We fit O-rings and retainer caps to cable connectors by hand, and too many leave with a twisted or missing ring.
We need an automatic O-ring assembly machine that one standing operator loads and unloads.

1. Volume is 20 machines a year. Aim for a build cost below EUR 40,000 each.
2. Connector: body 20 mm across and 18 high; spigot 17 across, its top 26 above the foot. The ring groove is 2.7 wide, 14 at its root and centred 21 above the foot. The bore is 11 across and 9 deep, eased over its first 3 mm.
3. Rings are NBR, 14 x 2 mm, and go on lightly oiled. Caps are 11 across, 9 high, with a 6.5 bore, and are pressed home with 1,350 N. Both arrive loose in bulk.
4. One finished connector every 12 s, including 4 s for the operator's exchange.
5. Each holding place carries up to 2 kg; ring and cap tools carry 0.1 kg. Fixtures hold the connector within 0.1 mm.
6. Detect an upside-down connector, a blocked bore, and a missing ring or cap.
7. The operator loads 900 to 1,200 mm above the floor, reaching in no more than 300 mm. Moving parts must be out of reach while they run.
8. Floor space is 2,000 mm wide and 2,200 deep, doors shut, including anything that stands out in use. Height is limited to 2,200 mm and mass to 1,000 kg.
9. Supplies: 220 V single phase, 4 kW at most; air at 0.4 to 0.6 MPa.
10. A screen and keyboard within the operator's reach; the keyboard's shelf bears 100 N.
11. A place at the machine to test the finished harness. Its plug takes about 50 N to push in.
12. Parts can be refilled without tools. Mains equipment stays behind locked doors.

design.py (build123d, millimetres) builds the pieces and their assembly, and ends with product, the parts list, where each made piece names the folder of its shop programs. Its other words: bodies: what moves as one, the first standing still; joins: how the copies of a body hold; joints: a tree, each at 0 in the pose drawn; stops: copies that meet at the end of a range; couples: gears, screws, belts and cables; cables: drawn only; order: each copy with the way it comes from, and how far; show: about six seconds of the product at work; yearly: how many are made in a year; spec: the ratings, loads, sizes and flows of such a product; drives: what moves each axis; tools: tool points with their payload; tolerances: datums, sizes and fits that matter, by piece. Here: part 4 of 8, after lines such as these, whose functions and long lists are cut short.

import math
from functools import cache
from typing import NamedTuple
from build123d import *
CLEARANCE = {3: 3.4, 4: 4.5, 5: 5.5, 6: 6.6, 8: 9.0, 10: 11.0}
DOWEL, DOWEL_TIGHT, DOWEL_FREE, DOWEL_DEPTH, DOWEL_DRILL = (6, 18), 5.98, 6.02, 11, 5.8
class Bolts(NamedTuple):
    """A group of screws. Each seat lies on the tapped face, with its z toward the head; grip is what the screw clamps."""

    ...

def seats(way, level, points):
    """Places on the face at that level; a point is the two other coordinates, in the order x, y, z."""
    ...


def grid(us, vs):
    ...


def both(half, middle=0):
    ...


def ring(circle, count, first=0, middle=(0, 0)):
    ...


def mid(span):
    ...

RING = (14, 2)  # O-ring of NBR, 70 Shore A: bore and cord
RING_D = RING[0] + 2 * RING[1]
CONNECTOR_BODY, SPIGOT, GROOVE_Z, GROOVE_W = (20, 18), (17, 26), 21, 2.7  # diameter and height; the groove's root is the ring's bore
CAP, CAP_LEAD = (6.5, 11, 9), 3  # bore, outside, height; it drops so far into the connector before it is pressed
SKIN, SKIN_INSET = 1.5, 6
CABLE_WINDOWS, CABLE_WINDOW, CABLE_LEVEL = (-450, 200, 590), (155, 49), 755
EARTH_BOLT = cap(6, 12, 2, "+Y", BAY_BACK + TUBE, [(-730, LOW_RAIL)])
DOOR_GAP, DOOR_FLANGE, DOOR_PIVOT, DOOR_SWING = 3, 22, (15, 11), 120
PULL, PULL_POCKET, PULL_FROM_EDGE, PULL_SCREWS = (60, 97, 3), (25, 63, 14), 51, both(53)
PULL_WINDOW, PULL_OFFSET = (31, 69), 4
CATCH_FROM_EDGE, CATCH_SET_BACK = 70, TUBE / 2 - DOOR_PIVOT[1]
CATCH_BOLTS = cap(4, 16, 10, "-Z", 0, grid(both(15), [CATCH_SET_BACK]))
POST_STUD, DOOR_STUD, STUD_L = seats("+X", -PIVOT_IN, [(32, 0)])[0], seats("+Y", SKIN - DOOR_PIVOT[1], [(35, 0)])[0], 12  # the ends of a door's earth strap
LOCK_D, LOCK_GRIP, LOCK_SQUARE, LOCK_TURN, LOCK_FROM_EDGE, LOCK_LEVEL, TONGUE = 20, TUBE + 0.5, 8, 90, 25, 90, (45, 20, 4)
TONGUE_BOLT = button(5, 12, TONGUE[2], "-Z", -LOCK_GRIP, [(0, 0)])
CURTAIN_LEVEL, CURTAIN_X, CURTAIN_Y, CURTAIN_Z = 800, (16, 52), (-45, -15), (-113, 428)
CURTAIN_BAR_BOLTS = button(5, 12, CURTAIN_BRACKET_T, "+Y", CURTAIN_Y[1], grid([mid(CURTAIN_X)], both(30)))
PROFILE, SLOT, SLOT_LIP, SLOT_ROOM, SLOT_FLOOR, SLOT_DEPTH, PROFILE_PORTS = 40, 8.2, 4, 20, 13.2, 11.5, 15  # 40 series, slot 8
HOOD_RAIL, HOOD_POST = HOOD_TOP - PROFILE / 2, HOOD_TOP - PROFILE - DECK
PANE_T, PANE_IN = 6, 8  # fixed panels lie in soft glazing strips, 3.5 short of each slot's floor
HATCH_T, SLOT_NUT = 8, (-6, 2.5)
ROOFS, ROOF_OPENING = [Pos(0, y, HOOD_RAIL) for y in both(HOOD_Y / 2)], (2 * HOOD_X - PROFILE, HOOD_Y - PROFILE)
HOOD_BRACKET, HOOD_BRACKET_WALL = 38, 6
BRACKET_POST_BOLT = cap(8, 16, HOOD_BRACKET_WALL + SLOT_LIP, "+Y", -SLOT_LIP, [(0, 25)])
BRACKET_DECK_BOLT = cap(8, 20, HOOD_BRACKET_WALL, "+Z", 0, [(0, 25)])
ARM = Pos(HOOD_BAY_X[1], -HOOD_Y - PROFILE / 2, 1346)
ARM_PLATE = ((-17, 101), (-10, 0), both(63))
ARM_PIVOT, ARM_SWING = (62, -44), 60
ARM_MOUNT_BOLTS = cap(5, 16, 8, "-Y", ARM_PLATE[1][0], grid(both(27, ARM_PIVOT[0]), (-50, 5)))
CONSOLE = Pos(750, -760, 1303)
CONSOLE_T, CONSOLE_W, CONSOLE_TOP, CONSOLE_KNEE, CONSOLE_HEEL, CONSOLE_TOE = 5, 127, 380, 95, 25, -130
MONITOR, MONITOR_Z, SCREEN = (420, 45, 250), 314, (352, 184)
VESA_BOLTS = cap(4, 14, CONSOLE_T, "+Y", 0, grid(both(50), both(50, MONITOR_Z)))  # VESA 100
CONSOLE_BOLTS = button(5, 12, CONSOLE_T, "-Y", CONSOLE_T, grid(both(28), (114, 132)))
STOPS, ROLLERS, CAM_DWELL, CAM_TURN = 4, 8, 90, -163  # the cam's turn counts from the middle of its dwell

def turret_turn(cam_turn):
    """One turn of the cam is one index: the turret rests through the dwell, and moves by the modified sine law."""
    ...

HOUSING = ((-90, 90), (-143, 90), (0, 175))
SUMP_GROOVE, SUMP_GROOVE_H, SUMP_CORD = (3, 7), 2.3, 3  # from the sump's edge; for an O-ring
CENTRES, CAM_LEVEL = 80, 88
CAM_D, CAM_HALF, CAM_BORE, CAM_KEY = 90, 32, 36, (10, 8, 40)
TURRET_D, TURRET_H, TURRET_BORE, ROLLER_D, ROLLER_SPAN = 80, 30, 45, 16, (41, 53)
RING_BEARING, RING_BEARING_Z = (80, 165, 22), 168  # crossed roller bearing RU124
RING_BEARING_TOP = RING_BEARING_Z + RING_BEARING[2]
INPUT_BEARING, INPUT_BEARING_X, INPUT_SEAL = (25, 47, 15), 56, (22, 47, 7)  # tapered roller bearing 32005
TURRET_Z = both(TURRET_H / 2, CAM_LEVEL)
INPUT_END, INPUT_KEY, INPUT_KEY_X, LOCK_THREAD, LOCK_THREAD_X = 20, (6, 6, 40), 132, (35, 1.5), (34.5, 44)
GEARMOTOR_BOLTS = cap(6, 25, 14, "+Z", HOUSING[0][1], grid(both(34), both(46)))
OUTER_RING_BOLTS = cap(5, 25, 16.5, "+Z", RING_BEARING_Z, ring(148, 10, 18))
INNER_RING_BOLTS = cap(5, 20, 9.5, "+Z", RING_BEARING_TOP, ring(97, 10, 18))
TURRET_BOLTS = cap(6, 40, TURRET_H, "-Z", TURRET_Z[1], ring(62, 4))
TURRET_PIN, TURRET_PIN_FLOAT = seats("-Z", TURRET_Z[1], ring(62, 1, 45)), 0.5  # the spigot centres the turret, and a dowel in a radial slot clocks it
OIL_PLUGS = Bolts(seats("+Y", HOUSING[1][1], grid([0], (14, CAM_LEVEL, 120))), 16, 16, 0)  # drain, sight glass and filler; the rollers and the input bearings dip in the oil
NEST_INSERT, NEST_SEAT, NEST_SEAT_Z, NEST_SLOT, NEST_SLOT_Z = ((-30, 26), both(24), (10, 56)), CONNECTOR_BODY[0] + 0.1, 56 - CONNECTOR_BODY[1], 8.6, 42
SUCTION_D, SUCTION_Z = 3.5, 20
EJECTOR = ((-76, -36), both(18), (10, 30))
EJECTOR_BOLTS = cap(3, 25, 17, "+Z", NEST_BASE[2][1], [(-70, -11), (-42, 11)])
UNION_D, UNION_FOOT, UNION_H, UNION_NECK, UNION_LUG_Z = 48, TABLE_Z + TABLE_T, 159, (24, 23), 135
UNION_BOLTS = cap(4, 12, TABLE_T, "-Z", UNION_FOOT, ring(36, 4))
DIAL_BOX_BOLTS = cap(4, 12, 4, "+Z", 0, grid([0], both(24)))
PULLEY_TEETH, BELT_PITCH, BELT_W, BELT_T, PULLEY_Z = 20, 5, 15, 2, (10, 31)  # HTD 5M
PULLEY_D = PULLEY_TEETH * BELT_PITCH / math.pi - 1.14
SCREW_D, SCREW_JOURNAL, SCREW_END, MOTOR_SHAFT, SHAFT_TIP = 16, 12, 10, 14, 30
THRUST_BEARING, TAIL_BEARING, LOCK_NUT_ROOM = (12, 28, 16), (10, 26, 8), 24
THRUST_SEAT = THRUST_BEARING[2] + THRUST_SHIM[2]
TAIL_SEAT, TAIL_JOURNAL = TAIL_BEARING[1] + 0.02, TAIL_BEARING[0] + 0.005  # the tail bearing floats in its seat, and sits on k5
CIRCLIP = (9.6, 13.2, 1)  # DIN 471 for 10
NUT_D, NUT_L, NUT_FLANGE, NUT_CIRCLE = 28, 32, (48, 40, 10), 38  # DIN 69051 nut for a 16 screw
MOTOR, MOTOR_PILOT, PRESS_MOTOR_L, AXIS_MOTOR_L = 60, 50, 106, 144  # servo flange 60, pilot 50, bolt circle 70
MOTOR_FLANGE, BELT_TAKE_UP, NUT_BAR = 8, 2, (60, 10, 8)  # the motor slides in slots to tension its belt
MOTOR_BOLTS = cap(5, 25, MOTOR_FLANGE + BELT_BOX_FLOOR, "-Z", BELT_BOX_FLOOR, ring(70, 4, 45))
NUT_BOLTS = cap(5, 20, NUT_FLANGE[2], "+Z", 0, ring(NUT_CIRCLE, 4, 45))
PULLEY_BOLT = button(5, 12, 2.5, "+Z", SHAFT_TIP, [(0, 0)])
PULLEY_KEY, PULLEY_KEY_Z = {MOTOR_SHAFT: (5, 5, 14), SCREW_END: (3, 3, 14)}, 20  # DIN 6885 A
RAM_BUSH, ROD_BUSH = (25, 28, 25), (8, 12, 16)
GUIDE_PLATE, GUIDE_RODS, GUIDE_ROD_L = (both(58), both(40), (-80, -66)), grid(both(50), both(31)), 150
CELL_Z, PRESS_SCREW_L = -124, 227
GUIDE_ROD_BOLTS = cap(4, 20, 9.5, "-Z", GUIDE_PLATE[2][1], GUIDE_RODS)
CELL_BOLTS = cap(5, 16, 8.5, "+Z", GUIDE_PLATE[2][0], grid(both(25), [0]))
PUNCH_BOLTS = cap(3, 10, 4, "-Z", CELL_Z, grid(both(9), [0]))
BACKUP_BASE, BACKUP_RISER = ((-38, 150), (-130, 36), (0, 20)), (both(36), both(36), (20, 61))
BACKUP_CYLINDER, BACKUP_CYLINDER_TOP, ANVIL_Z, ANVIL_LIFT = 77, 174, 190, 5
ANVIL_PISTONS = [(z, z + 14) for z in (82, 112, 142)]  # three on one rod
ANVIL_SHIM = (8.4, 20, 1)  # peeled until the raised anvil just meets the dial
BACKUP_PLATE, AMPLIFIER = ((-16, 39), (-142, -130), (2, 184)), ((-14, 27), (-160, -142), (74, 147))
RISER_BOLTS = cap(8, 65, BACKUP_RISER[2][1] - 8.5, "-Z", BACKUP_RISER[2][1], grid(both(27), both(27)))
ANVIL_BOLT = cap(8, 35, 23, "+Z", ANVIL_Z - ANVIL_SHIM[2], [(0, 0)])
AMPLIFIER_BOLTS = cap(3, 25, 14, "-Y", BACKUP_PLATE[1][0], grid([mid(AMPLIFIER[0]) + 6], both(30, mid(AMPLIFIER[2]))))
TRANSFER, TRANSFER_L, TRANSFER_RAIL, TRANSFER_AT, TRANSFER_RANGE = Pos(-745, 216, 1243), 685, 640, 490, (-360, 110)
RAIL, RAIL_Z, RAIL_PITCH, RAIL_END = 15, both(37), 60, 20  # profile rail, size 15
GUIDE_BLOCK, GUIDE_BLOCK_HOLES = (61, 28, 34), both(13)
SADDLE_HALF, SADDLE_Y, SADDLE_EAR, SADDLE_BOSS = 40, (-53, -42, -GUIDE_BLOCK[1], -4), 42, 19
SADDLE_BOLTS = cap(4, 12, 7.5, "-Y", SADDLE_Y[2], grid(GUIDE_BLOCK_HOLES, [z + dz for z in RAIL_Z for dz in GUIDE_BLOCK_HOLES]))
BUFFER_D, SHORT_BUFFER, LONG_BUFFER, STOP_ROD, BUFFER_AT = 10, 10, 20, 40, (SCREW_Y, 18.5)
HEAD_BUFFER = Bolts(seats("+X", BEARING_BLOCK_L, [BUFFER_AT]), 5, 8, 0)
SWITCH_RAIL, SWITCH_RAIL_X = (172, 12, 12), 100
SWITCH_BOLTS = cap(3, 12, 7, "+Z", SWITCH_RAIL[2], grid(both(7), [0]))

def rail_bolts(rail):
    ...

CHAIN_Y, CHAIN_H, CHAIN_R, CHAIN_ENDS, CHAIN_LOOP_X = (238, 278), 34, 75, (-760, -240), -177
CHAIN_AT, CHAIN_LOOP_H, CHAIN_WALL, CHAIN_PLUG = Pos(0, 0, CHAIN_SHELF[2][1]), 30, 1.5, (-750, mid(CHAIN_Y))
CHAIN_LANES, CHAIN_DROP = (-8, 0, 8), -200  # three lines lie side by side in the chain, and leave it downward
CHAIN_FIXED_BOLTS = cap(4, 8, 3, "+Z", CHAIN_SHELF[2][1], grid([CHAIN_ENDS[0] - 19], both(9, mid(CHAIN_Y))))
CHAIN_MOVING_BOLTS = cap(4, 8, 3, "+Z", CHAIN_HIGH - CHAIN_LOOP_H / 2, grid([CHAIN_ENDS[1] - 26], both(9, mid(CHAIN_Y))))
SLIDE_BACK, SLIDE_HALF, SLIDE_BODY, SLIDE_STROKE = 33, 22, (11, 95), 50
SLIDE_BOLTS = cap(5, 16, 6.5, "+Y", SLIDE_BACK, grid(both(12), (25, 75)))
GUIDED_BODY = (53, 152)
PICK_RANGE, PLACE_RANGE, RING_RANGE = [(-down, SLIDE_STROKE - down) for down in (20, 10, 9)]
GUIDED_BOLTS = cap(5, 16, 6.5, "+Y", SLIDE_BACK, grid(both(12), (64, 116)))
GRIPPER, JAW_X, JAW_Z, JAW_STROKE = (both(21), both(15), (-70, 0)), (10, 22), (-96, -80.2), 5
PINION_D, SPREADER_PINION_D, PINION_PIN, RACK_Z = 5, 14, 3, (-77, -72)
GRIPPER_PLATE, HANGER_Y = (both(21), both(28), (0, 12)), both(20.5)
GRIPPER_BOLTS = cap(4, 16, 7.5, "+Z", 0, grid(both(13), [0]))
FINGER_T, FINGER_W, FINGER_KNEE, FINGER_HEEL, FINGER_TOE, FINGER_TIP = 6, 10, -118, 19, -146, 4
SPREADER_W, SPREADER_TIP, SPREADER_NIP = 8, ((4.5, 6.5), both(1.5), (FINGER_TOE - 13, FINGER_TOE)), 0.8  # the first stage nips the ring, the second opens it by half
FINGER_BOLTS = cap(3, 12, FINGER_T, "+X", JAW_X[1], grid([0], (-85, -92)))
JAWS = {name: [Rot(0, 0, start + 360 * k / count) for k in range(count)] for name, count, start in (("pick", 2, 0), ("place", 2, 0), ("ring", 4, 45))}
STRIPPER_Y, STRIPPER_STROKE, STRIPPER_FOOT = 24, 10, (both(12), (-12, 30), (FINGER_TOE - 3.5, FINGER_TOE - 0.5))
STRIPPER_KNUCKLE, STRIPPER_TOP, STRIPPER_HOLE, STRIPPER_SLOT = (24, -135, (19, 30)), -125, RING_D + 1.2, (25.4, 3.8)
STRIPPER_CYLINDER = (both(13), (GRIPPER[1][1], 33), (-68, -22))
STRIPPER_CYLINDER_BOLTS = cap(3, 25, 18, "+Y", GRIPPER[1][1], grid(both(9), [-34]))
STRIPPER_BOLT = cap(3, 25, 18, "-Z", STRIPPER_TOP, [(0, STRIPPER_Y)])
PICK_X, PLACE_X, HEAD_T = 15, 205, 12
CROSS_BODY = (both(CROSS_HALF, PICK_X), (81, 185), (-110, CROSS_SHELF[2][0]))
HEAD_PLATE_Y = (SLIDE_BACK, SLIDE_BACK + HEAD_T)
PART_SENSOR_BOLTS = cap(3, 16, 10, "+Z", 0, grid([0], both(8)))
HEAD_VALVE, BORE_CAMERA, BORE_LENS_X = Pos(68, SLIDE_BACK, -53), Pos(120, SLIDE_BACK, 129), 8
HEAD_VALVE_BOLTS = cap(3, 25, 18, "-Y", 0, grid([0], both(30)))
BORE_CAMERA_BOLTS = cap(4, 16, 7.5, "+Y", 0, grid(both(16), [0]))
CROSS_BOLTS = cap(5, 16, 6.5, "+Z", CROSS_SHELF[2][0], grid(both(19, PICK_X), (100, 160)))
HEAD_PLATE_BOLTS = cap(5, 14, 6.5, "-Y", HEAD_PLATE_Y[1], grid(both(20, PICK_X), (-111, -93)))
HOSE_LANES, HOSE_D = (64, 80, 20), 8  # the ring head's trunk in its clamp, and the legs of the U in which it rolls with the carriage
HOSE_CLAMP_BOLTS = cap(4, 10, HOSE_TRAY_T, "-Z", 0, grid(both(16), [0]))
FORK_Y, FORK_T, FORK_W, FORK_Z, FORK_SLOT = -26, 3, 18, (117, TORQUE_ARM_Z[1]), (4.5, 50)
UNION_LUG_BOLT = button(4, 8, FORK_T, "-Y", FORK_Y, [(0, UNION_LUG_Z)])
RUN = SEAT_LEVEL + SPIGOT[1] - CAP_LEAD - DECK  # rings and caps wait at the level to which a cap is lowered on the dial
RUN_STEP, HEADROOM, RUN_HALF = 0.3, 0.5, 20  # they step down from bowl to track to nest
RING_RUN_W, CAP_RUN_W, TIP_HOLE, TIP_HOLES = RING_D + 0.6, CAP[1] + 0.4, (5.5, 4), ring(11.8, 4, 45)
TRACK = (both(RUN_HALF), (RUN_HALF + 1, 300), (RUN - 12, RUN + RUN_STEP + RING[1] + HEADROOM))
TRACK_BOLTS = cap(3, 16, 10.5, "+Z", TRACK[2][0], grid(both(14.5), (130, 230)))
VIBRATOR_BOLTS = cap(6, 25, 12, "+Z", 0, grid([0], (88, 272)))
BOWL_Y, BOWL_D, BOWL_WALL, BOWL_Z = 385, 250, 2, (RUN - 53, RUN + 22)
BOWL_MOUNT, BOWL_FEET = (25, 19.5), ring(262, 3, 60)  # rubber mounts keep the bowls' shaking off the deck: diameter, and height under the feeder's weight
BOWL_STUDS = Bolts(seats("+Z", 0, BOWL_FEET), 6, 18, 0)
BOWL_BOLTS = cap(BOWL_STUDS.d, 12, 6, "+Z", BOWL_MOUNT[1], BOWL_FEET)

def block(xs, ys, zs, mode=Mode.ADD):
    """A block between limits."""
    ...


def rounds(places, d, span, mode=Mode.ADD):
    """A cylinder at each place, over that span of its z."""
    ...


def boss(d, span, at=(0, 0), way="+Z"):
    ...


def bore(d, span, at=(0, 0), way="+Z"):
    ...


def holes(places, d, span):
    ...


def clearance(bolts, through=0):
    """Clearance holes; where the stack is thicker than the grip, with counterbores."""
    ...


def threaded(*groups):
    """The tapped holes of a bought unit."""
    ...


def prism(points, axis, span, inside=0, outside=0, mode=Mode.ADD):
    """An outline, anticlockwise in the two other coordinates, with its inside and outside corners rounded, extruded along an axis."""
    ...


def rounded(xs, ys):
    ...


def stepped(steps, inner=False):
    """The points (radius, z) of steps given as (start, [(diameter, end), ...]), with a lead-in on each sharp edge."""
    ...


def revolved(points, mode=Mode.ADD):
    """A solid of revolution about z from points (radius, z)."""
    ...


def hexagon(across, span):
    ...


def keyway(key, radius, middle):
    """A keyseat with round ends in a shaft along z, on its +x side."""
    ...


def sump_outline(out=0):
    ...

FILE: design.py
def make_window_strip(between):
    """A soft channel round a window's sides and top, which fills the slots."""
    half = (between - PROFILE) / 2
    with BuildPart() as part:
        for reach, t, mode in ((SLOT_DEPTH, SLOT, Mode.ADD), (PANE_IN, PANE_T, Mode.SUBTRACT), (0, SLOT, Mode.SUBTRACT)):
            block(both(half + reach), both(t / 2), (0, HOOD_POST + reach), mode)
    return part.part


@cache
def make_roof_strip():
    with BuildPart() as part:
        for reach, t, mode in ((SLOT_DEPTH, SLOT, Mode.ADD), (PANE_IN, PANE_T, Mode.SUBTRACT), (0, SLOT, Mode.SUBTRACT)):
            block(*[both(size / 2 + reach) for size in ROOF_OPENING], both(t / 2), mode)
    return part.part


@cache
def make_lock_body():
    with BuildPart() as part:
        revolved([(LOCK_D / 2, 0.1 - LOCK_GRIP), (LOCK_D / 2, 0), (14, 0), (14, 2), (12, 4)])
        bore(12.1, (-LOCK_GRIP, 4))
        bore(16, (-8, 4))
        bore(15.2, (-20.05, -15.95))
        with BuildSketch(Plane.XY.offset(-LOCK_GRIP)):
            with BuildLine():
                track = CenterArc((0, 0), 8, 0, LOCK_TURN)
            SlotArc(track, 2.1)
        extrude(amount=4, mode=Mode.SUBTRACT)
    return part.part


@cache
def make_lock_spindle():
    with BuildPart() as part:
        boss(12, (-LOCK_GRIP, -8))
        boss(15, (-20, -16))
        boss(5, (-8, 2))
        block(both(6), both(1), (-8, 0))  # the two bits that the key takes
        block(both(LOCK_SQUARE / 2), both(LOCK_SQUARE / 2), (0.2 - LOCK_GRIP - TONGUE[2], -LOCK_GRIP))
        threaded(TONGUE_BOLT)
        clearance(TONGUE_BOLT)
    return part.part


@cache
def make_lock_tongue():
    reach, width, t = TONGUE
    with BuildPart() as part:
        prism(rounded((-width / 2, reach), both(width / 2)), "Z", (-LOCK_GRIP - t, -LOCK_GRIP), outside=5)
        block(both(LOCK_SQUARE / 2), both(LOCK_SQUARE / 2), (-LOCK_GRIP - t, -LOCK_GRIP), Mode.SUBTRACT)
        boss(2, (-LOCK_GRIP, 3 - LOCK_GRIP), (8, 0))  # its stop
    return part.part


@cache
def make_flush_pull():
    (width, height, t), (pocket_w, pocket_h, deep) = PULL, PULL_POCKET
    with BuildPart() as part:
        prism(rounded(both(width / 2), both(height / 2)), "Y", (-t, 0), outside=2)
        rounds(seats("-Y", 0, grid([0], PULL_SCREWS)), 10, (0, 1))
        prism(rounded(both(PULL_WINDOW[0] / 2 - 0.5, PULL_OFFSET), both(PULL_WINDOW[1] / 2 - 0.5)), "Y", (0, deep + 2), outside=2)
        prism(rounded(both(pocket_w / 2, PULL_OFFSET), both(pocket_h / 2)), "Y", (-t, deep), outside=2, mode=Mode.SUBTRACT)
        holes(seats("-Y", 0, grid([0], PULL_SCREWS)), 3.2, (0, t))
    return part.part


@cache
def make_door_catch():
    with BuildPart() as part:
        block(both(21), (CATCH_SET_BACK - 7, CATCH_SET_BACK + 7), (-CATCH_BOLTS.grip, 0))
        block(both(10), (SKIN - DOOR_PIVOT[1], CATCH_SET_BACK + 7), (-22, -8))
        clearance(CATCH_BOLTS)
    return part.part


@cache
def make_grommet(hole, wall):
    r, half = hole / 2, wall / 2
    with BuildPart() as part:
        revolved([(r - 0.5, -half - 1.5), (r + 0.7, -half), (r, -half), (r, half), (r + 2.5, half), (r + 2.5, half + 1.5)])
        bore(hole - 5, both(half + 1.5))
    return part.part


@cache
def make_edge_trim(wall):
    half = wall / 2
    with BuildPart() as part:
        for lip, span, mode in ((0.7, (-half - 1.5, -half), Mode.ADD), (0, both(half), Mode.ADD), (2.5, (half, half + 1.5), Mode.ADD), (-2, both(half + 1.5), Mode.SUBTRACT)):
            with BuildSketch(Plane.XZ.offset(span[0])):
                SlotOverall(*[size + 2 * lip for size in CABLE_WINDOW])
            extrude(amount=span[1] - span[0], mode=mode)
    return part.part


LUG_END = Pos(20, 0, 2.5)


@cache
def make_earth_lug():
    with BuildPart() as part:
        boss(12, (0, EARTH_BOLT.grip))
        block((0, 8), both(2.5), (0, EARTH_BOLT.grip))
        block((8, LUG_END.position.X), both(2.5), (0, 5))
        bore(6.4, (0, EARTH_BOLT.grip))
    return part.part


@cache
def make_earth_stud():  # a weld stud with its lug, lock washer and nut, as one piece
    with BuildPart() as part:
        boss(10, (0, 3))
        extrude(*hexagon(8, (3, 7)))
        boss(5, (0, STUD_L))
    return part.part


def panel_barrel():
    """What a 22 mm operator has behind the panel, whose face is z = 0."""
    boss(22, (-20, 0))
    block(both(7.5), both(7.5), (-44, -20))


@cache
def make_push_button():
    with BuildPart() as part:
        panel_barrel()
        revolved([(14.5, 0), (14.5, 9), (13, 11), (11.5, 11), (11.5, 12.5), (10, 13)])
    return part.part


def make_selector():
    with BuildPart() as part:
        panel_barrel()
        revolved([(14.5, 0), (14.5, 9), (13, 11)])
        with Locations(Pos(0, 0, 17) * Rot(0, 0, -45)):
            Box(7, 27, 14)
    return part.part


def make_stop_button():
    with BuildPart() as part:
        panel_barrel()
        revolved([(14.5, 1), (14.5, 12), (11, 12), (11, 20), (20, 20), (20, 27), (17, 31), (9, 33)])
        boss(22, (0, 1))
    return part.part


def curtain_glass(mode):
    face = (CURTAIN_X[1] - CURTAIN_X[0]) / 2
    prism([(face, -9), (face, 9), (face - 2, 10.5), (face - 2, -10.5)], "Z", (CURTAIN_Z[0] + 16, CURTAIN_Z[1] - 14), mode=mode)


def curtain_bar(bolts):
    """The window is on its +x side; the threads are in its back."""
    xs, ys, (low, high) = both((CURTAIN_X[1] - CURTAIN_X[0]) / 2), both((CURTAIN_Y[1] - CURTAIN_Y[0]) / 2), CURTAIN_Z
    with BuildPart() as part:
        prism(rounded(xs, ys), "Z", (low + 14, high - 12), outside=4)
        prism(rounded((xs[0] + 2, xs[1] - 2), (ys[0] + 1, ys[1] - 1)), "Z", (low, high), outside=9)
        boss(6, (low - 32, low))
        curtain_glass(Mode.SUBTRACT)
        block(both(2), ys, (high - 9, high), Mode.SUBTRACT)  # the notch in its top cap
        threaded(bolts)
    return part.part


CURTAIN_BAR_THREADS = [CURTAIN_BAR_BOLTS.at(Rot(0, 0, turn) * Pos(-mid(CURTAIN_X), -mid(CURTAIN_Y))) for turn in (0, 180)]


def make_curtain_bar():
    return curtain_bar(CURTAIN_BAR_THREADS[0])


def make_curtain_receiver():
    return curtain_bar(CURTAIN_BAR_THREADS[1])


@cache
def make_curtain_window():
    with BuildPart() as part:
        curtain_glass(Mode.ADD)
    return part.part


@cache
def make_hood_bracket():
    size, wall = HOOD_BRACKET, HOOD_BRACKET_WALL
    with BuildPart() as part:
        prism([(0, 0), (size, 0), (size, wall), (wall, size), (0, size)], "X", both(17))
        block(both(13), (wall, size), (wall, size), Mode.SUBTRACT)
        clearance(BRACKET_POST_BOLT)
        clearance(BRACKET_DECK_BOLT)
    return part.part


@cache
def make_slot_nut(d):
    """It bears on the lips at z = 0, and its neck stands between them; the slot runs along x."""
    with BuildPart() as part:
        block(both(10), both(8), (SLOT_NUT[0], 0))
        block(both(10), both(SLOT / 2 - 0.05), (0, SLOT_NUT[1]))
        bore(d, SLOT_NUT)
    return part.part


def make_arm_mount():
    x, y = ARM_PIVOT
    with BuildPart() as part:
        block(both(34, x), (ARM_PLATE[1][0] - ARM_MOUNT_BOLTS.grip, ARM_PLATE[1][0]), (-58, 15))
        block(both(14, x), (y, ARM_PLATE[1][0]), (-38, 16))
        boss(36, (-38, 16), ARM_PIVOT)
        boss(16, (16, 54.1), ARM_PIVOT)
        boss(26, (54.1, 57), ARM_PIVOT)
        with BuildSketch(Plane.XY.offset(10)):
            with BuildLine():
                track = CenterArc(ARM_PIVOT, 13, -90, -ARM_SWING)
            SlotArc(track, 4.1)
        extrude(amount=6, mode=Mode.SUBTRACT)
        clearance(ARM_MOUNT_BOLTS)
    return part.part


ARM_THREADS = CONSOLE_BOLTS.at(CONSOLE).within(ARM)


def make_swing_arm():
    (x, y), end = ARM_PIVOT, (ARM.inverse() * CONSOLE).position
    wrist = (end.X, end.Y + 48)
    with BuildPart() as part:
        prism([(x, y - 15), (wrist[0], wrist[1] - 15), (wrist[0], wrist[1] + 15), (x, y + 15)], "Z", (16, 54))
        boss(36, (16, 54), ARM_PIVOT)
        boss(36, (16, 98), wrist)
        block(both(14, end.X), (end.Y + CONSOLE_T, wrist[1]), (60, 98))
        block(both(40, end.X), (end.Y + CONSOLE_T, end.Y + CONSOLE_T + 10), (60, 98))
        bore(16.05, (16, 54), ARM_PIVOT)
        boss(4, (11, 16), (x, y - 13))
        threaded(ARM_THREADS)
    return part.part


def make_monitor():
    (width, deep, height), z = MONITOR, MONITOR_Z
    foot = z - height / 2
    with BuildPart() as part:
        prism(rounded(both(width / 2), both(height / 2, z)), "Y", (-deep, -deep + 18), outside=18)
        prism(rounded(both(width / 2 - 25), both(height / 2 - 20, z)), "Y", (-deep + 18, 0), outside=12)
        block(both(SCREEN[0] / 2 + 1.2), (-deep, -deep + 3), both(SCREEN[1] / 2 + 1.2, z), Mode.SUBTRACT)
        for x in both(157):
            block(both(15, x), (-deep - 1, -deep + 16), (foot - 15, foot + 4))  # socket guards
            holes(seats("+Y", -deep - 1, grid(both(8, x), [foot - 2])), 3.5, (0, 3))
            for rib in both(5, x):
                block(both(1, rib), (-deep - 1, -deep + 16), (foot - 15, foot - 7), Mode.SUBTRACT)
        threaded(VESA_BOLTS)
    return part.part


def make_screen():
    with BuildPart() as part:
        block(both(SCREEN[0] / 2), (-MONITOR[1] + 0.5, -MONITOR[1] + 3), both(SCREEN[1] / 2, MONITOR_Z))
    return part.part


def make_keyboard():
    with BuildPart() as part:
        prism(rounded(both(165), both(60)), "Z", (0, 18), outside=6)
        with Locations((0, 0, 19)), GridLocations(19, 19, 16, 5):
            Box(16, 16, 4)
    return part.part


def make_mouse():
    with BuildPart() as part:
        prism(rounded(both(35), both(55)), "Z", (0, 34), outside=28)
        fillet(part.faces().sort_by(Axis.Z)[-1].edges(), 16)
    return part.part


# ---------------------------------------------------------------- Inside the indexer


def roller_section(cam_turn):
    """The outline of the cam's groove along the lines where a roller touches it."""
    turn, rate = math.radians(turret_turn(cam_turn) + 180 / ROLLERS), (turret_turn(cam_turn + 0.001) - turret_turn(cam_turn - 0.001)) / 0.002
    spoke, across = Vector(-math.cos(turn), 0, math.sin(turn)), Vector(math.sin(turn), 0, math.cos(turn))
    root, tip = ROLLER_SPAN[0] - 3, ROLLER_SPAN[1] + 1.5

    def contact(radius, side):
        centre = Vector(CENTRES, 0, 0) + spoke * radius
        normal = (across * centre.X + Vector(0, radius * rate, 0)).normalized()
        return (centre + normal * (side * ROLLER_D / 2)).rotate(Axis.Z, -cam_turn)

    left, right = [[contact(root + (tip - root) * k / 3, side) for k in range(4)][::side] for side in (1, -1)]
    flanks = [Edge.make_spline(points, parameters=[0, 1, 2, 3]) for points in (left, right)]
    return Wire([flanks[0], Edge.make_line(left[-1], right[0]), flanks[1], Edge.make_line(right[-1], left[0])])

def make_globoidal_cam():
    """Two grooves lead the rollers in and out. Through the dwell, on +x, the tapered rib between them has no lead and stands tight between two rollers."""
    last = 360 - CAM_DWELL // 2
    groove = Solid.make_loft([roller_section(turn) for turn in range(-last, last + 1, 5)])
    with BuildPart() as part:
        with BuildSketch(Plane.XZ):
            Rectangle(CAM_D / 2, 2 * CAM_HALF, align=(Align.MIN, Align.CENTER))
            with Locations((CENTRES, 0)):
                Circle(ROLLER_SPAN[0] + 1, mode=Mode.SUBTRACT)
        revolve(axis=Axis.Z)
        for turn in (0, 180):
            add(groove, rotation=(turn, 0, 0), mode=Mode.SUBTRACT)
        bore(CAM_BORE, both(CAM_HALF))
        block((0, CAM_BORE / 2 + 3.4), both(CAM_KEY[0] / 2), both(CAM_HALF), Mode.SUBTRACT)
    return part.part


def make_roller_turret():
    with BuildPart() as part:
        boss(TURRET_D, TURRET_Z)
        spokes = [Rot(0, 0, 360 * (k + 0.5) / ROLLERS) * seats("+X", 0, [(0, CAM_LEVEL)])[0] for k in range(ROLLERS)]
        rounds(spokes, 8, (0, ROLLER_SPAN[0]))
        rounds(spokes, ROLLER_D, ROLLER_SPAN)
        bore(TURRET_BORE, TURRET_Z)
        clearance(TURRET_BOLTS)
        pin = TURRET_PIN[0].position
        with BuildSketch(Plane(pin, x_dir=(pin.X, pin.Y, 0), z_dir=(0, 0, -1))):
            SlotCenterToCenter(2 * TURRET_PIN_FLOAT, DOWEL_FREE)
        extrude(amount=12, mode=Mode.SUBTRACT)
    return part.part


RING_RACE = 121


def make_ring_bearing_inner():
    with BuildPart() as part:
        revolved([(RING_RACE / 2, RING_BEARING_Z), (RING_RACE / 2, RING_BEARING_Z + 6), (RING_RACE / 2 + 5, RING_BEARING_Z + 11), (RING_RACE / 2, RING_BEARING_Z + 16), (RING_RACE / 2, RING_BEARING_TOP)])
        bore(RING_BEARING[0], (RING_BEARING_Z, RING_BEARING_TOP))
        threaded(INNER_RING_BOLTS)
    return part.part


def make_ring_bearing_outer():
    r = RING_RACE / 2 + 0.05
    with BuildPart() as part:
        boss(RING_BEARING[1], (RING_BEARING_Z, RING_BEARING_TOP))
        revolved([(r, RING_BEARING_Z), (r, RING_BEARING_Z + 6), (r + 5, RING_BEARING_Z + 11), (r, RING_BEARING_Z + 16), (r, RING_BEARING_TOP)], Mode.SUBTRACT)
        clearance(OUTER_RING_BOLTS, RING_BEARING[2])
    return part.part


@cache
def make_bearing_cone():
    inside, _, width = INPUT_BEARING
    with BuildPart() as part:
        revolved([(21.5, 0), (21.5, 3.5), (18.5, width - 1), (16, width - 1)])
        bore(inside, (0, width))
    return part.part


@cache
def make_bearing_cup():
    _, outside, width = INPUT_BEARING
    with BuildPart() as part:
        boss(outside, (3.5, width))
        revolved([(21.55, 3.5), (18.55, width - 1), (18.55, width)], Mode.SUBTRACT)
    return part.part


@cache
def make_inner_ring(inside, race, width):
    """The inner ring of a ball bearing, with the row of balls as a ridge."""
    with BuildPart() as part:
        revolved([(race / 2, 0), (race / 2, 0.3 * width), (race / 2 + 2, width / 2), (race / 2, 0.7 * width), (race / 2, width)])
        bore(inside, (0, width))
    return part.part


@cache
def make_outer_ring(race, outside, width):
    r = race / 2 + 0.05
    with BuildPart() as part:
        boss(outside, (0, width))
        revolved([(r, 0), (r, 0.3 * width), (r + 2, width / 2), (r, 0.7 * width), (r, width)], Mode.SUBTRACT)
    return part.part


@cache
def make_lock_nut():
    """KMK 7, with its own locking screw."""
    with BuildPart() as part:
        boss(52, (0, 9))
        bore(LOCK_THREAD[0], (0, 9))
        with Locations((0, 0, 4.5)), PolarLocations(26, 4):
            Box(4, 5, 9, mode=Mode.SUBTRACT)
    return part.part


@cache
def make_oil_plug():
    with BuildPart() as part:
        extrude(*hexagon(22, (0, 8)))
        boss(OIL_PLUGS.d, (-OIL_PLUGS.length, 0))
    return part.part


def make_sump_ring():
    """An O-ring, as it lies in the housing's groove."""
    path = sump_outline(mid(SUMP_GROOVE)).face().outer_wire().moved(Pos(0, 0, SUMP_GROOVE_H / 2))
    with BuildPart() as part:
        with BuildSketch(Plane(path @ 0, z_dir=path % 0)):
            Circle(SUMP_CORD / 2)
        sweep(path=path)
    return part.part


GEARBOX_HALF, GEARBOX_Z, GEARMOTOR_AXIS = 55, (HOUSING[0][1], 215), 158


def make_gearmotor():
    """In the input's frame: the gearbox on the shaft, the motor along +x."""
    half, (near, far) = GEARBOX_HALF, GEARBOX_Z
    with BuildPart() as part:
        prism(rounded(both(half), both(half)), "Z", GEARBOX_Z, outside=3)
        for u, v in grid((-1, 1), (-1, 1)):
            block((u * 27, u * half), (v * 38, v * half), (near + GEARMOTOR_BOLTS.grip, far), Mode.SUBTRACT)
        boss(72, (far, far + 7))
        boss(34, (far, far + 10))
        rounds(seats("+Z", far, ring(56, 4, 45)), 8, (0, 11))  # the screws of its end cover
        boss(2 * half - 4, (half - 1, 250), (0, GEARMOTOR_AXIS), "+X")
        block((110, 190), (45, 89), both(26, GEARMOTOR_AXIS))  # terminal box
        bore(35.1, (near, far - 2))
        bore(80, (near + 20, far - 30))
        clearance(GEARMOTOR_BOLTS)
    return part.part


def make_fan_cowl():
    with BuildPart() as part:
        boss(2 * GEARBOX_HALF + 4, (240, 305), (0, GEARMOTOR_AXIS), "+X")
        fillet(part.faces().sort_by(Axis.X)[-1].edges(), 10)
        bore(2 * GEARBOX_HALF - 4, (240, 298), (0, GEARMOTOR_AXIS), "+X")
    return part.part


def make_gearmotor_hub():
    near, far = GEARBOX_Z
    with BuildPart() as part:
        boss(35, (near + 3, far - 3))
        boss(76, (near + 20.1, far - 30.1))  # the hypoid wheel
        bore(INPUT_END, GEARBOX_Z)
        block((0, INPUT_END / 2 + 2.8), both(INPUT_KEY[0] / 2), GEARBOX_Z, Mode.SUBTRACT)
    return part.part


# ---------------------------------------------------------------- On the dial


def make_union_body():
    with BuildPart() as part:
        revolved([(UNION_D / 2, 6.5), (UNION_D / 2, UNION_H - 1), (UNION_D / 2 - 1, UNION_H), (UNION_NECK[0] / 2, UNION_H), (UNION_NECK[0] / 2, UNION_H + UNION_NECK[1])])
        boss(10, (0, -FORK_Y), (0, UNION_LUG_Z), "-Y")
        bore(20.1, (0, 120))
        bore(30, (90, 100))
        with Locations((0, 0, 13)):
            Torus(UNION_D / 2, 0.5, mode=Mode.SUBTRACT)  # the seam of its lower cap
        rounds(seats("+Z", UNION_H + UNION_NECK[1], grid(both(9), [0])), 2.5, (0, 52))  # the slip ring's leads
        threaded(UNION_LUG_BOLT)
    return part.part


UNION_THREADS = UNION_BOLTS.at(Pos(0, 0, -UNION_FOOT))


def make_union_rotor():
    with BuildPart() as part:
        boss(UNION_D, (0, 6))
        boss(20, (0, 119))
        boss(29, (90.05, 99.95))
        holes([Rot(0, 0, 30 * k + 15) * seats("+X", UNION_D / 2, [(0, 3)])[0] for k in range(12)], 3, (-3, 0))  # holes for a pin spanner
        threaded(UNION_THREADS)
    return part.part


def dial_box(width, height):
    with BuildPart() as part:
        block(both(width / 2), both(29), (0, DIAL_BOX_BOLTS.grip))
        block(both(width / 2), both(18), (0, height))
        clearance(DIAL_BOX_BOLTS)
    return part.part


def make_dial_manifold():
    return dial_box(52, 48)


def make_dial_junction_box():
    return dial_box(57, 52)


def make_vacuum_gauge():
    with BuildPart() as part:
        boss(26, (18, 28), (-17, 44), "-Y")
    return part.part


@cache
def make_ejector():
    with BuildPart() as part:
        block(*EJECTOR)
        boss(3.5, (EJECTOR[0][1], NEST_INSERT[0][0] + 4), (0, SUCTION_Z), "+X")
        clearance(EJECTOR_BOLTS, EJECTOR[2][1] - EJECTOR[2][0])
    return part.part


@cache
def make_connector():
    """The part being assembled: a body with a grooved spigot, and a bore for the cap."""
    (body, shoulder), (spigot, top), (low, high) = CONNECTOR_BODY, SPIGOT, both(GROOVE_W / 2, GROOVE_Z)
    with BuildPart() as part:
        revolved(stepped((0, [(body, shoulder), (spigot, low), (RING[0], high), (spigot, top)])))
        bore(CAP[1], (top - CAP[2], top))
        bore(CAP[1] + 0.3, (top - CAP_LEAD, top))
    return part.part


# ---------------------------------------------------------------- Servo drives


def servo_motor(length):
    half = MOTOR / 2
    with BuildPart() as part:
        prism(rounded(both(half), both(half)), "Z", (-length, 0), outside=2)
        for u, v in grid((-1, 1), (-1, 1)):
            block((u * 19.5, u * half), (v * 19.5, v * half), (-length, -MOTOR_FLANGE), Mode.SUBTRACT)
        for z in (-MOTOR_FLANGE - 6, 22 - length):  # the seams of its front shield and encoder cover
            with BuildSketch(Plane.XY.offset(z)):
                Rectangle(MOTOR, MOTOR)
                Rectangle(MOTOR - 1, MOTOR - 1, mode=Mode.SUBTRACT)
            extrude(amount=1, mode=Mode.SUBTRACT)
        boss(MOTOR_PILOT, (0, 3))
        block((-half - 11, -half), both(12), (-length + 26, -length + 60))  # power and encoder sockets
        bore(17.1, (-12, 3))
        bore(35, (-length + 34, -12))
        clearance(MOTOR_BOLTS)
    return part.part


def keyed_end(d):
    """A shaft's end under its pulley, with the keyseat and the thread for the end screw."""
    boss(d, (PULLEY_Z[0], SHAFT_TIP))
    keyway(PULLEY_KEY[d], d / 2, PULLEY_KEY_Z)
    threaded(PULLEY_BOLT)


def servo_rotor(length):
    with BuildPart() as part:
        boss(34.6, (-length + 34.1, -12.1))
        boss(17, (-13, PULLEY_Z[0]))
        keyed_end(MOTOR_SHAFT)
    return part.part


def make_press_motor():
    return servo_motor(PRESS_MOTOR_L)


def make_press_rotor():
    return servo_rotor(PRESS_MOTOR_L)


@cache
def make_axis_motor():
    return servo_motor(AXIS_MOTOR_L)


@cache
def make_axis_rotor():
    return servo_rotor(AXIS_MOTOR_L)


@cache
def make_pulley(d):
    low, high = PULLEY_Z
    with BuildPart() as part:
        boss(PULLEY_D, PULLEY_Z)
        holes(seats("+Z", 0, ring(PULLEY_D - 1, PULLEY_TEETH)), 3, (low + 2, high - 2))
        boss(36, (low, low + 2))
        boss(36, (high - 2, high))
        bore(d, PULLEY_Z)
        block((0, d / 2 + 0.4 * PULLEY_KEY[d][1] + 0.2), both(PULLEY_KEY[d][0] / 2), PULLEY_Z, Mode.SUBTRACT)
    return part.part


@cache
def make_belt(centres):
    with BuildPart() as part:
        with BuildSketch(Plane.XY.offset(mid(PULLEY_Z))):
            with Locations((-centres / 2, 0)):
                SlotCenterToCenter(centres, PULLEY_D + 2 * BELT_T)
                SlotCenterToCenter(centres, PULLEY_D, mode=Mode.SUBTRACT)
        extrude(amount=BELT_W / 2, both=True)
    return part.part


@cache
def make_ball_screw(length, tail):
    with BuildPart() as part:
        boss(SCREW_D, (-length, -THRUST_SEAT))
        boss(SCREW_JOURNAL, (-THRUST_SEAT, PULLEY_Z[0]))
        keyed_end(SCREW_END)
        if tail:
            groove = -length - TAIL_BEARING[2]
            boss(TAIL_JOURNAL, (groove, -length))
            boss(CIRCLIP[0], (groove - CIRCLIP[2], groove))
            boss(TAIL_BEARING[0], (groove - CIRCLIP[2] - 1.5, groove - CIRCLIP[2]))
    return part.part


@cache
def make_circlip():
    inside, outside, t = CIRCLIP
    with BuildPart() as part:
        boss(outside, (0, t))
        bore(inside, (0, t))
        block((0, outside), both(0.8), (0, t), Mode.SUBTRACT)
    return part.part


@cache
def make_ball_nut():
    d, flats, t = NUT_FLANGE
    with BuildPart() as part:
        boss(d, (0, t))
        block(both(d / 2), both(flats / 2), (0, t), Mode.INTERSECT)
        boss(NUT_D, (-NUT_L, 0))
        bore(SCREW_D + 0.1, (-NUT_L, t))
        holes(seats("+Z", 0, ring(NUT_CIRCLE, 2)), CLEARANCE[NUT_BOLTS.d], (0, t))
        clearance(NUT_BOLTS)
    return part.part


def rail_section(play):
    half = RAIL / 2 + play
    side = [(0, half), (-5, half), (-7, half - 2), (-9, half - 2), (-11, half), (-RAIL - play, half)]
    return [*side, *[(y, -z) for y, z in side[::-1]]]


@cache
def make_profile_rail(length):
    with BuildPart() as part:
        prism(rail_section(0), "X", (0, length))
        holes(rail_bolts(length).seats, CLEARANCE[4], (0, RAIL))
        holes(rail_bolts(length).seats, 7.5, (rail_bolts(length).grip, RAIL))
    return part.part


BLOCK_THREADS = SADDLE_BOLTS._replace(seats=seats("-Y", SADDLE_Y[2], grid(GUIDE_BLOCK_HOLES, GUIDE_BLOCK_HOLES)))


@cache
def make_guide_block():
    length, height, width = GUIDE_BLOCK
    with BuildPart() as part:
        block(both(20), (-height, -4.3), both(width / 2))
        block(both(length / 2), (1 - height, -4.3), both(width / 2 - 0.5))
        prism(rail_section(0.04), "X", both(length / 2), mode=Mode.SUBTRACT)
        threaded(BLOCK_THREADS)
    return part.part


@cache
def make_guide_rod():
    with BuildPart() as part:
        revolved(stepped((0, [(ROD_BUSH[0], GUIDE_ROD_L)])))
        bore(GUIDE_ROD_BOLTS.d, (0, GUIDE_ROD_BOLTS.depth))
    return part.part


def make_load_cell():
    top = GUIDE_PLATE[2][0]
    with BuildPart() as part:
        block(both(30), both(12.5), (top - 10, top))
        block(both(14), both(12.5), (top - 14, top))
        block(both(28), both(12.5), (CELL_Z, top - 13))
        block((-28, 14), both(12.5), (top - 23, top - 20), Mode.SUBTRACT)
        block((-14, 28), both(12.5), (top - 33, top - 30), Mode.SUBTRACT)
        bore(8, (CELL_Z, CELL_Z + 5))
        threaded(CELL_BOLTS, PUNCH_BOLTS)
    return part.part


@cache
def make_limit_switch():
    with BuildPart() as part:
        block(both(11), both(5), (SWITCH_RAIL[2], SWITCH_RAIL[2] + SWITCH_BOLTS.grip))
        block(both(3.5), (-14, 5), (SWITCH_RAIL[2] + 1, SWITCH_RAIL[2] + SWITCH_BOLTS.grip))
        clearance(SWITCH_BOLTS)
    return part.part


@cache
def make_proximity_switch():
    with BuildPart() as part:
        boss(12, (-48, 0))
    return part.part


def chain_end(x, level, half, ys, tab):
    """The round end of the chain at x, with its pin and the bracket that reaches toward -x."""
    floor = level - half
    boss(2 * half, ys, (x + half, level), "+Y")
    block((x - tab, x + half), ys, (floor, floor + 3))
    for side in ((ys[0], ys[0] + 3), (ys[1] - 3, ys[1])):
        prism([(x - tab, floor), (x + half, floor), (x + half, level), (x - tab, floor + 7)], "Y", side)
    bore(10, (ys[0], ys[0] + 1), (x + half, level), "+Y")


def make_chain_run():
    """The links that lie on the shelf, as one band."""
    start, end, (near, far) = CHAIN_ENDS[0] + CHAIN_H / 2, CHAIN_LOOP_X + TRANSFER_RANGE[1], CHAIN_Y
    with BuildPart() as part:
        block((start, end), CHAIN_Y, (0, CHAIN_H))
        block((start + CHAIN_H, end), (near + CHAIN_WALL, far - CHAIN_WALL), (CHAIN_WALL, CHAIN_H), Mode.SUBTRACT)
        chain_end(CHAIN_ENDS[0], CHAIN_H / 2, CHAIN_H / 2, CHAIN_Y, 25)
        block((CHAIN_PLUG[0] - 7, start + CHAIN_H), both(12, mid(CHAIN_Y)), (0, 23), Mode.SUBTRACT)
        clearance(CHAIN_FIXED_BOLTS.within(CHAIN_AT))
    return part.part


def make_chain_loop():
    """The links that roll over to the carriage, as one band."""
    half, ys, top = CHAIN_LOOP_H / 2, (CHAIN_Y[0] + 2, CHAIN_Y[1] - 2), CHAIN_H / 2 + 2 * CHAIN_R
    with BuildPart() as part:
        block((CHAIN_ENDS[1] + half, CHAIN_LOOP_X), ys, both(half, top))
        chain_end(CHAIN_ENDS[1], top, half, ys, 38)
        for wall, mode in ((0, Mode.ADD), (CHAIN_WALL, Mode.SUBTRACT)):
            with BuildSketch(Plane.XZ.offset(wall - ys[1])):
                with Locations((CHAIN_LOOP_X, top - CHAIN_R)):
                    Circle(CHAIN_R + half - wall)
                    Circle(CHAIN_R - half + wall, mode=Mode.SUBTRACT)
                    Rectangle(2 * CHAIN_R, 4 * CHAIN_R, align=(Align.MAX, Align.CENTER), mode=Mode.SUBTRACT)
            extrude(amount=ys[1] - ys[0] - 2 * wall, mode=mode)
        block((CHAIN_DROP - 8, CHAIN_LOOP_X), (ys[0] + CHAIN_WALL, ys[1] - CHAIN_WALL), (top - half, top + half - CHAIN_WALL), Mode.SUBTRACT)
        clearance(CHAIN_MOVING_BOLTS.within(CHAIN_AT))
    return part.part


@cache
def make_buffer(length):
    with BuildPart() as part:
        boss(BUFFER_D, (0, length))
        boss(HEAD_BUFFER.d, (-HEAD_BUFFER.length, 0))
    return part.part


def make_hose_clamp():
    with BuildPart() as part:
        prism(rounded(both(24), both(18)), "Z", (0, 27), outside=4)
        bore(HOSE_D, both(24), (0, 18), "+X")
        threaded(HOSE_CLAMP_BOLTS)
    return part.part


# ---------------------------------------------------------------- Air cylinders, grippers and slides

SLIDE_THREADS = Bolts(seats("-Z", 0, grid(HANGER_Y, [0])), 5, 8, 0)
GUIDED_THREADS = Bolts(seats("-Z", 0, grid([0], HANGER_Y)), 5, 8, 0)


def dovetail(face, play):
    return [(-6 - play, face), (-8 - play, face - 5 - play), (8 + play, face - 5 - play), (6 + play, face)]


@cache
def make_air_slide():
    with BuildPart() as part:
        block(both(SLIDE_HALF), (9, SLIDE_BACK), SLIDE_BODY)
        prism(dovetail(9, 0), "Z", (SLIDE_BODY[0], 84))
        for x in both(8):
            block(both(2, x), (9, 11), (88, SLIDE_BODY[1]), Mode.SUBTRACT)  # grooves for the reed switches
        bore(16.1, (19, 29.1 + SLIDE_STROKE), (0, 21))
        bore(6.1, (SLIDE_BODY[0], 20), (0, 21))
        threaded(SLIDE_BOLTS)
    return part.part


@cache
def make_air_slide_table():
    with BuildPart() as part:
        block(both(SLIDE_HALF), (-5, 8.9), (0, 84))
        prism(dovetail(9, 0.05), "Z", (10, 84), mode=Mode.SUBTRACT)
        block(both(25), (-12, 29), (0, 10))
        boss(6, (10, 20 + SLIDE_STROKE), (0, 21))
        boss(16, (19 + SLIDE_STROKE, 29 + SLIDE_STROKE), (0, 21))
        threaded(SLIDE_THREADS)
    return part.part


def make_guided_cylinder():
    low, high = GUIDED_BODY
    with BuildPart() as part:
        block(both(20), both(SLIDE_BACK), GUIDED_BODY)
        for x in (-10, 0, 10):
            block(both(2, x), (-SLIDE_BACK, 3 - SLIDE_BACK), GUIDED_BODY, Mode.SUBTRACT)
        block((-42, -20), (-25, -5), (low, low + 24))  # the shock absorber and its lug
        boss(16, (low + 24, high - 6), (-32, -15))
        boss(12, (high - 6, high + 7), (-32, -15))
        holes(seats("+Z", 0, grid([0], both(20))), 10.1, GUIDED_BODY)
        bore(16.1, (low + 6, low + 16.1 + SLIDE_STROKE))
        bore(8.1, (low, low + 7))
        threaded(GUIDED_BOLTS)
    return part.part


def make_guided_rods():
    piston = GUIDED_BODY[0] + 6 - PLACE_RANGE[0]
    with BuildPart() as part:
        block(both(18), both(30), (0, 12))
        rounds(seats("+Z", 0, grid([0], both(20))), 10, (12, GUIDED_BODY[1] - PLACE_RANGE[1]))
        boss(8, (12, piston))
        boss(16, (piston, piston + 10))
        threaded(GUIDED_THREADS)
    return part.part


def cross_guide(play):
    z = CROSS_BODY[2][0]
    return [(PICK_X + u, z + v - 9) for u, v in dovetail(9, play)]


def make_cross_slide():
    with BuildPart() as part:
        block(*CROSS_BODY)
        prism(cross_guide(0), "Y", CROSS_BODY[1])
        bore(8.1, (CROSS_BODY[1][0], 100), (PICK_X, -97), "+Y")
        bore(16.1, (90, 150.1), (PICK_X, -97), "+Y")
        threaded(CROSS_BOLTS)
    return part.part


def make_cross_table():
    xs, face, z = CROSS_BODY[0], HEAD_PLATE_Y[1], CROSS_BODY[2][0]
    with BuildPart() as part:
        block(xs, (face, 160), (z - 10, z - 0.1))
        prism(cross_guide(0.05), "Y", (face + 10, 160), mode=Mode.SUBTRACT)
        block(xs, (face, face + 10), (z - 10, z + 26))
        boss(8, (face + 10, 116), (PICK_X, -97), "+Y")
        boss(16, (115, 125), (PICK_X, -97), "+Y")
        threaded(HEAD_PLATE_BOLTS)
    return part.part


def gripper_body(guides, half, rack_room):
    """A cylinder with a guide under it for each pair of jaws."""
    reach = JAW_X[1] + JAW_STROKE + 0.05
    with BuildPart() as part:
        block(*GRIPPER)
        with Locations(*guides):
            block(both(31), both(half), (-80, GRIPPER[2][0]))
        with Locations(*guides):
            block(both(reach), both(6), RACK_Z, Mode.SUBTRACT)
            block(both(18.1), both(rack_room), RACK_Z, Mode.SUBTRACT)
            block(both(reach), both(3), (-80, RACK_Z[0]), Mode.SUBTRACT)
        boss(SPREADER_PINION_D, (-80, RACK_Z[0]))  # the plug under the pinion
        bore(PINION_PIN + 0.05, (RACK_Z[1], RACK_Z[1] + 6.05))
        for x in (GRIPPER[0][0], GRIPPER[0][1] - 3):
            block((x, x + 3), both(2), (-62, 0), Mode.SUBTRACT)  # grooves for the reed switches
        holes(seats("-X", GRIPPER[0][0], grid(both(9), [-56])) + seats("-Y", GRIPPER[1][0], grid(both(12), [-56])), 4, (-4, 0))  # spare fixing holes
        threaded(GRIPPER_BOLTS, STRIPPER_CYLINDER_BOLTS)
    return part.part


@cache
def make_gripper():
    return gripper_body(JAWS["pick"][:1], 9, 6)


def make_spreader():
    return gripper_body(JAWS["ring"][:2], 11.5, 9.6)


def gripper_jaw(rack_x, rack_y, width):
    slide = (RACK_Z[0] + 0.05, RACK_Z[1] - 0.05)
    with BuildPart() as part:
        block(JAW_X, both(5.95), slide)
        block(rack_x, rack_y, slide)  # the rack that keeps the jaws in step
        block((JAW_X[0], rack_x[1]), (0, rack_y[1]), slide)
        block(JAW_X, both(2.95), (JAW_Z[1], slide[0]))
        block(JAW_X, both(width / 2), JAW_Z)
        threaded(FINGER_BOLTS)
    return part.part


@cache
def make_gripper_jaw():
    return gripper_jaw((-9, 13), (PINION_D / 2 + 0.1, 5.95), FINGER_W)


@cache
def make_spreader_jaw():
    return gripper_jaw((-5, 13), (SPREADER_PINION_D / 2 + 0.1, 9.5), SPREADER_W)


@cache
def make_gripper_pinion(d):
    with BuildPart() as part:
        boss(d, (RACK_Z[0] + 0.05, RACK_Z[1] - 0.05))
        boss(PINION_PIN, (RACK_Z[1] - 0.05, RACK_Z[1] + 6))
    return part.part


def make_stripper_cylinder():
    with BuildPart() as part:
        block(*STRIPPER_CYLINDER)
        bore(12.1, (-52 - STRIPPER_STROKE, -45.9), (0, STRIPPER_Y))
        bore(6.1, (STRIPPER_CYLINDER[2][0], -50), (0, STRIPPER_Y))
        clearance(STRIPPER_CYLINDER_BOLTS)
    return part.part


def make_stripper_rod():
    with BuildPart() as part:
        boss(6, (STRIPPER_TOP, -50), (0, STRIPPER_Y))
        boss(12, (-52, -46), (0, STRIPPER_Y))
        threaded(STRIPPER_BOLT)
    return part.part


def make_anvil_cylinder():
    with BuildPart() as part:
        prism(rounded(both(BACKUP_CYLINDER / 2), both(BACKUP_CYLINDER / 2)), "Z", (BACKUP_RISER[2][1], BACKUP_CYLINDER_TOP), outside=8)
        for low, high in ANVIL_PISTONS:
            bore(63.1, (low, high + ANVIL_LIFT))
        bore(20.1, (ANVIL_PISTONS[0][0], BACKUP_CYLINDER_TOP))
        holes(seats("+X", BACKUP_CYLINDER / 2, grid([0], (75, 150))), 10, (-4, 0))  # plugged ports
        threaded(RISER_BOLTS)
    return part.part


def make_anvil_piston():
    with BuildPart() as part:
        boss(20, (ANVIL_PISTONS[0][0], ANVIL_Z - ANVIL_SHIM[2]))
        for span in ANVIL_PISTONS:
            boss(63, span)
        threaded(ANVIL_BOLT)
    return part.part


def make_amplifier():
    with BuildPart() as part:
        block(*AMPLIFIER)
        clearance(AMPLIFIER_BOLTS, AMPLIFIER[1][1] - AMPLIFIER[1][0])
    return part.part


@cache
def make_part_sensor():
    with BuildPart() as part:
        block(both(9), both(13), (-26, 0))
        threaded(PART_SENSOR_BOLTS)
    return part.part


@cache
def make_head_valve():
    with BuildPart() as part:
        block(both(15), (-HEAD_VALVE_BOLTS.grip, 0), both(40))
        block(both(15), (-30, 0), both(22))
        clearance(HEAD_VALVE_BOLTS)
    return part.part


def make_bore_camera():
    with BuildPart() as part:
        block(both(28), (-SLIDE_BACK - 15, 0), both(24))
        boss(10, (-89, -24), (BORE_LENS_X, -SLIDE_BACK))
        threaded(BORE_CAMERA_BOLTS)
    return part.part


# ---------------------------------------------------------------- Feeders, cameras and tester


@cache
def make_inline_vibrator():
    top = TRACK[2][0]
    with BuildPart() as part:
        block(both(30), (78, 282), (0, VIBRATOR_BOLTS.grip))
        block(both(28), (100, 260), (0, 60))
        block(both(18), (150, 205), (60, top - 29))  # the magnet
        for y in (104, 232):
            prism([(y, 58), (y + 3, 58), (y + 24, top - 14), (y + 21, top - 14)], "X", both(20))  # leaf springs
        block(both(20), (118, 262), (top - 16, top))
        clearance(VIBRATOR_BOLTS)
        threaded(TRACK_BOLTS)
    return part.part


@cache
def make_bowl_mount():
    d, height = BOWL_MOUNT
    with BuildPart() as part:
        boss(d, (0, height))
        boss(BOWL_STUDS.d, (-BOWL_STUDS.length, 0))
        bore(BOWL_BOLTS.d, (height - BOWL_BOLTS.depth, height))
    return part.part


@cache
def make_bowl_drive():
    foot, table = BOWL_MOUNT[1], BOWL_Z[0] - 12
    base = foot + 45
    with BuildPart() as part:
        boss(220, (foot, base))
        boss(216, (base, BOWL_Z[0] - 3))
        bore(212, (base, BOWL_Z[0]))
        block(both(35), both(25), (base, table - 4))  # the magnet
        with Locations((0, 0, mid((base, table)))), PolarLocations(80, 3), Locations(Rot(-18, 0, 0)):
            Box(30, 4, table - base + 10)  # the leaf springs throw the parts clockwise, up the spiral
        boss(196, (table, BOWL_Z[0]))
        with BuildSketch(Plane.XY.offset(foot)):
            with PolarLocations(118, 3, 60):
                SlotCenterToCenter(26, 20)
        extrude(amount=BOWL_BOLTS.grip)
        clearance(BOWL_BOLTS)
    return part.part


def tooled_bowl(d, height, width):
    """A bowl for parts of that diameter and height: a spiral shelf one part wide, a wiper that sweeps off what stands higher, and a walled outlet."""
    (floor, rim), wall = BOWL_Z, BOWL_D / 2 - BOWL_WALL
    run, level, outlet = wall - d / 2, RUN + 2 * RUN_STEP, TRACK[1][1] + 1.5 - BOWL_Y

    def shelf(turn):
        z, way = level + 0.2 - turn / 12, Vector(math.cos(math.radians(turn)), math.sin(math.radians(turn)))
        return Wire.make_polygon([way * radius + Vector(0, 0, up) for radius, up in ((wall - d - 1, z - 3), (wall + 1, z - 3), (wall + 1, z), (wall - d - 1, z))])

    with BuildPart() as part:
        boss(BOWL_D, BOWL_Z)
        revolved([(0.1, floor + 16), (wall - 20, floor + 4), (wall, floor + 4), (wall, rim)], Mode.SUBTRACT)
        add(Solid.make_loft([shelf(turn) for turn in range(0, 601, 15)]))  # the spiral track rises out of the floor
        boss(24, (floor, floor + 34))
        block(both(width / 2 + 1.5, run), (outlet, 1), (level - 4, level + height))
        block(both(width / 2, run), (outlet, 1), (level, rim), Mode.SUBTRACT)  # the outlet
        prism([(wall - d - 3, 6), (wall, 16), (wall, 18), (wall - d - 3, 8)], "Z", (level + height + HEADROOM, rim - 2))  # the wiper
    return part.part


def make_bowl():
    return tooled_bowl(RING_D, RING[1], RING_RUN_W)
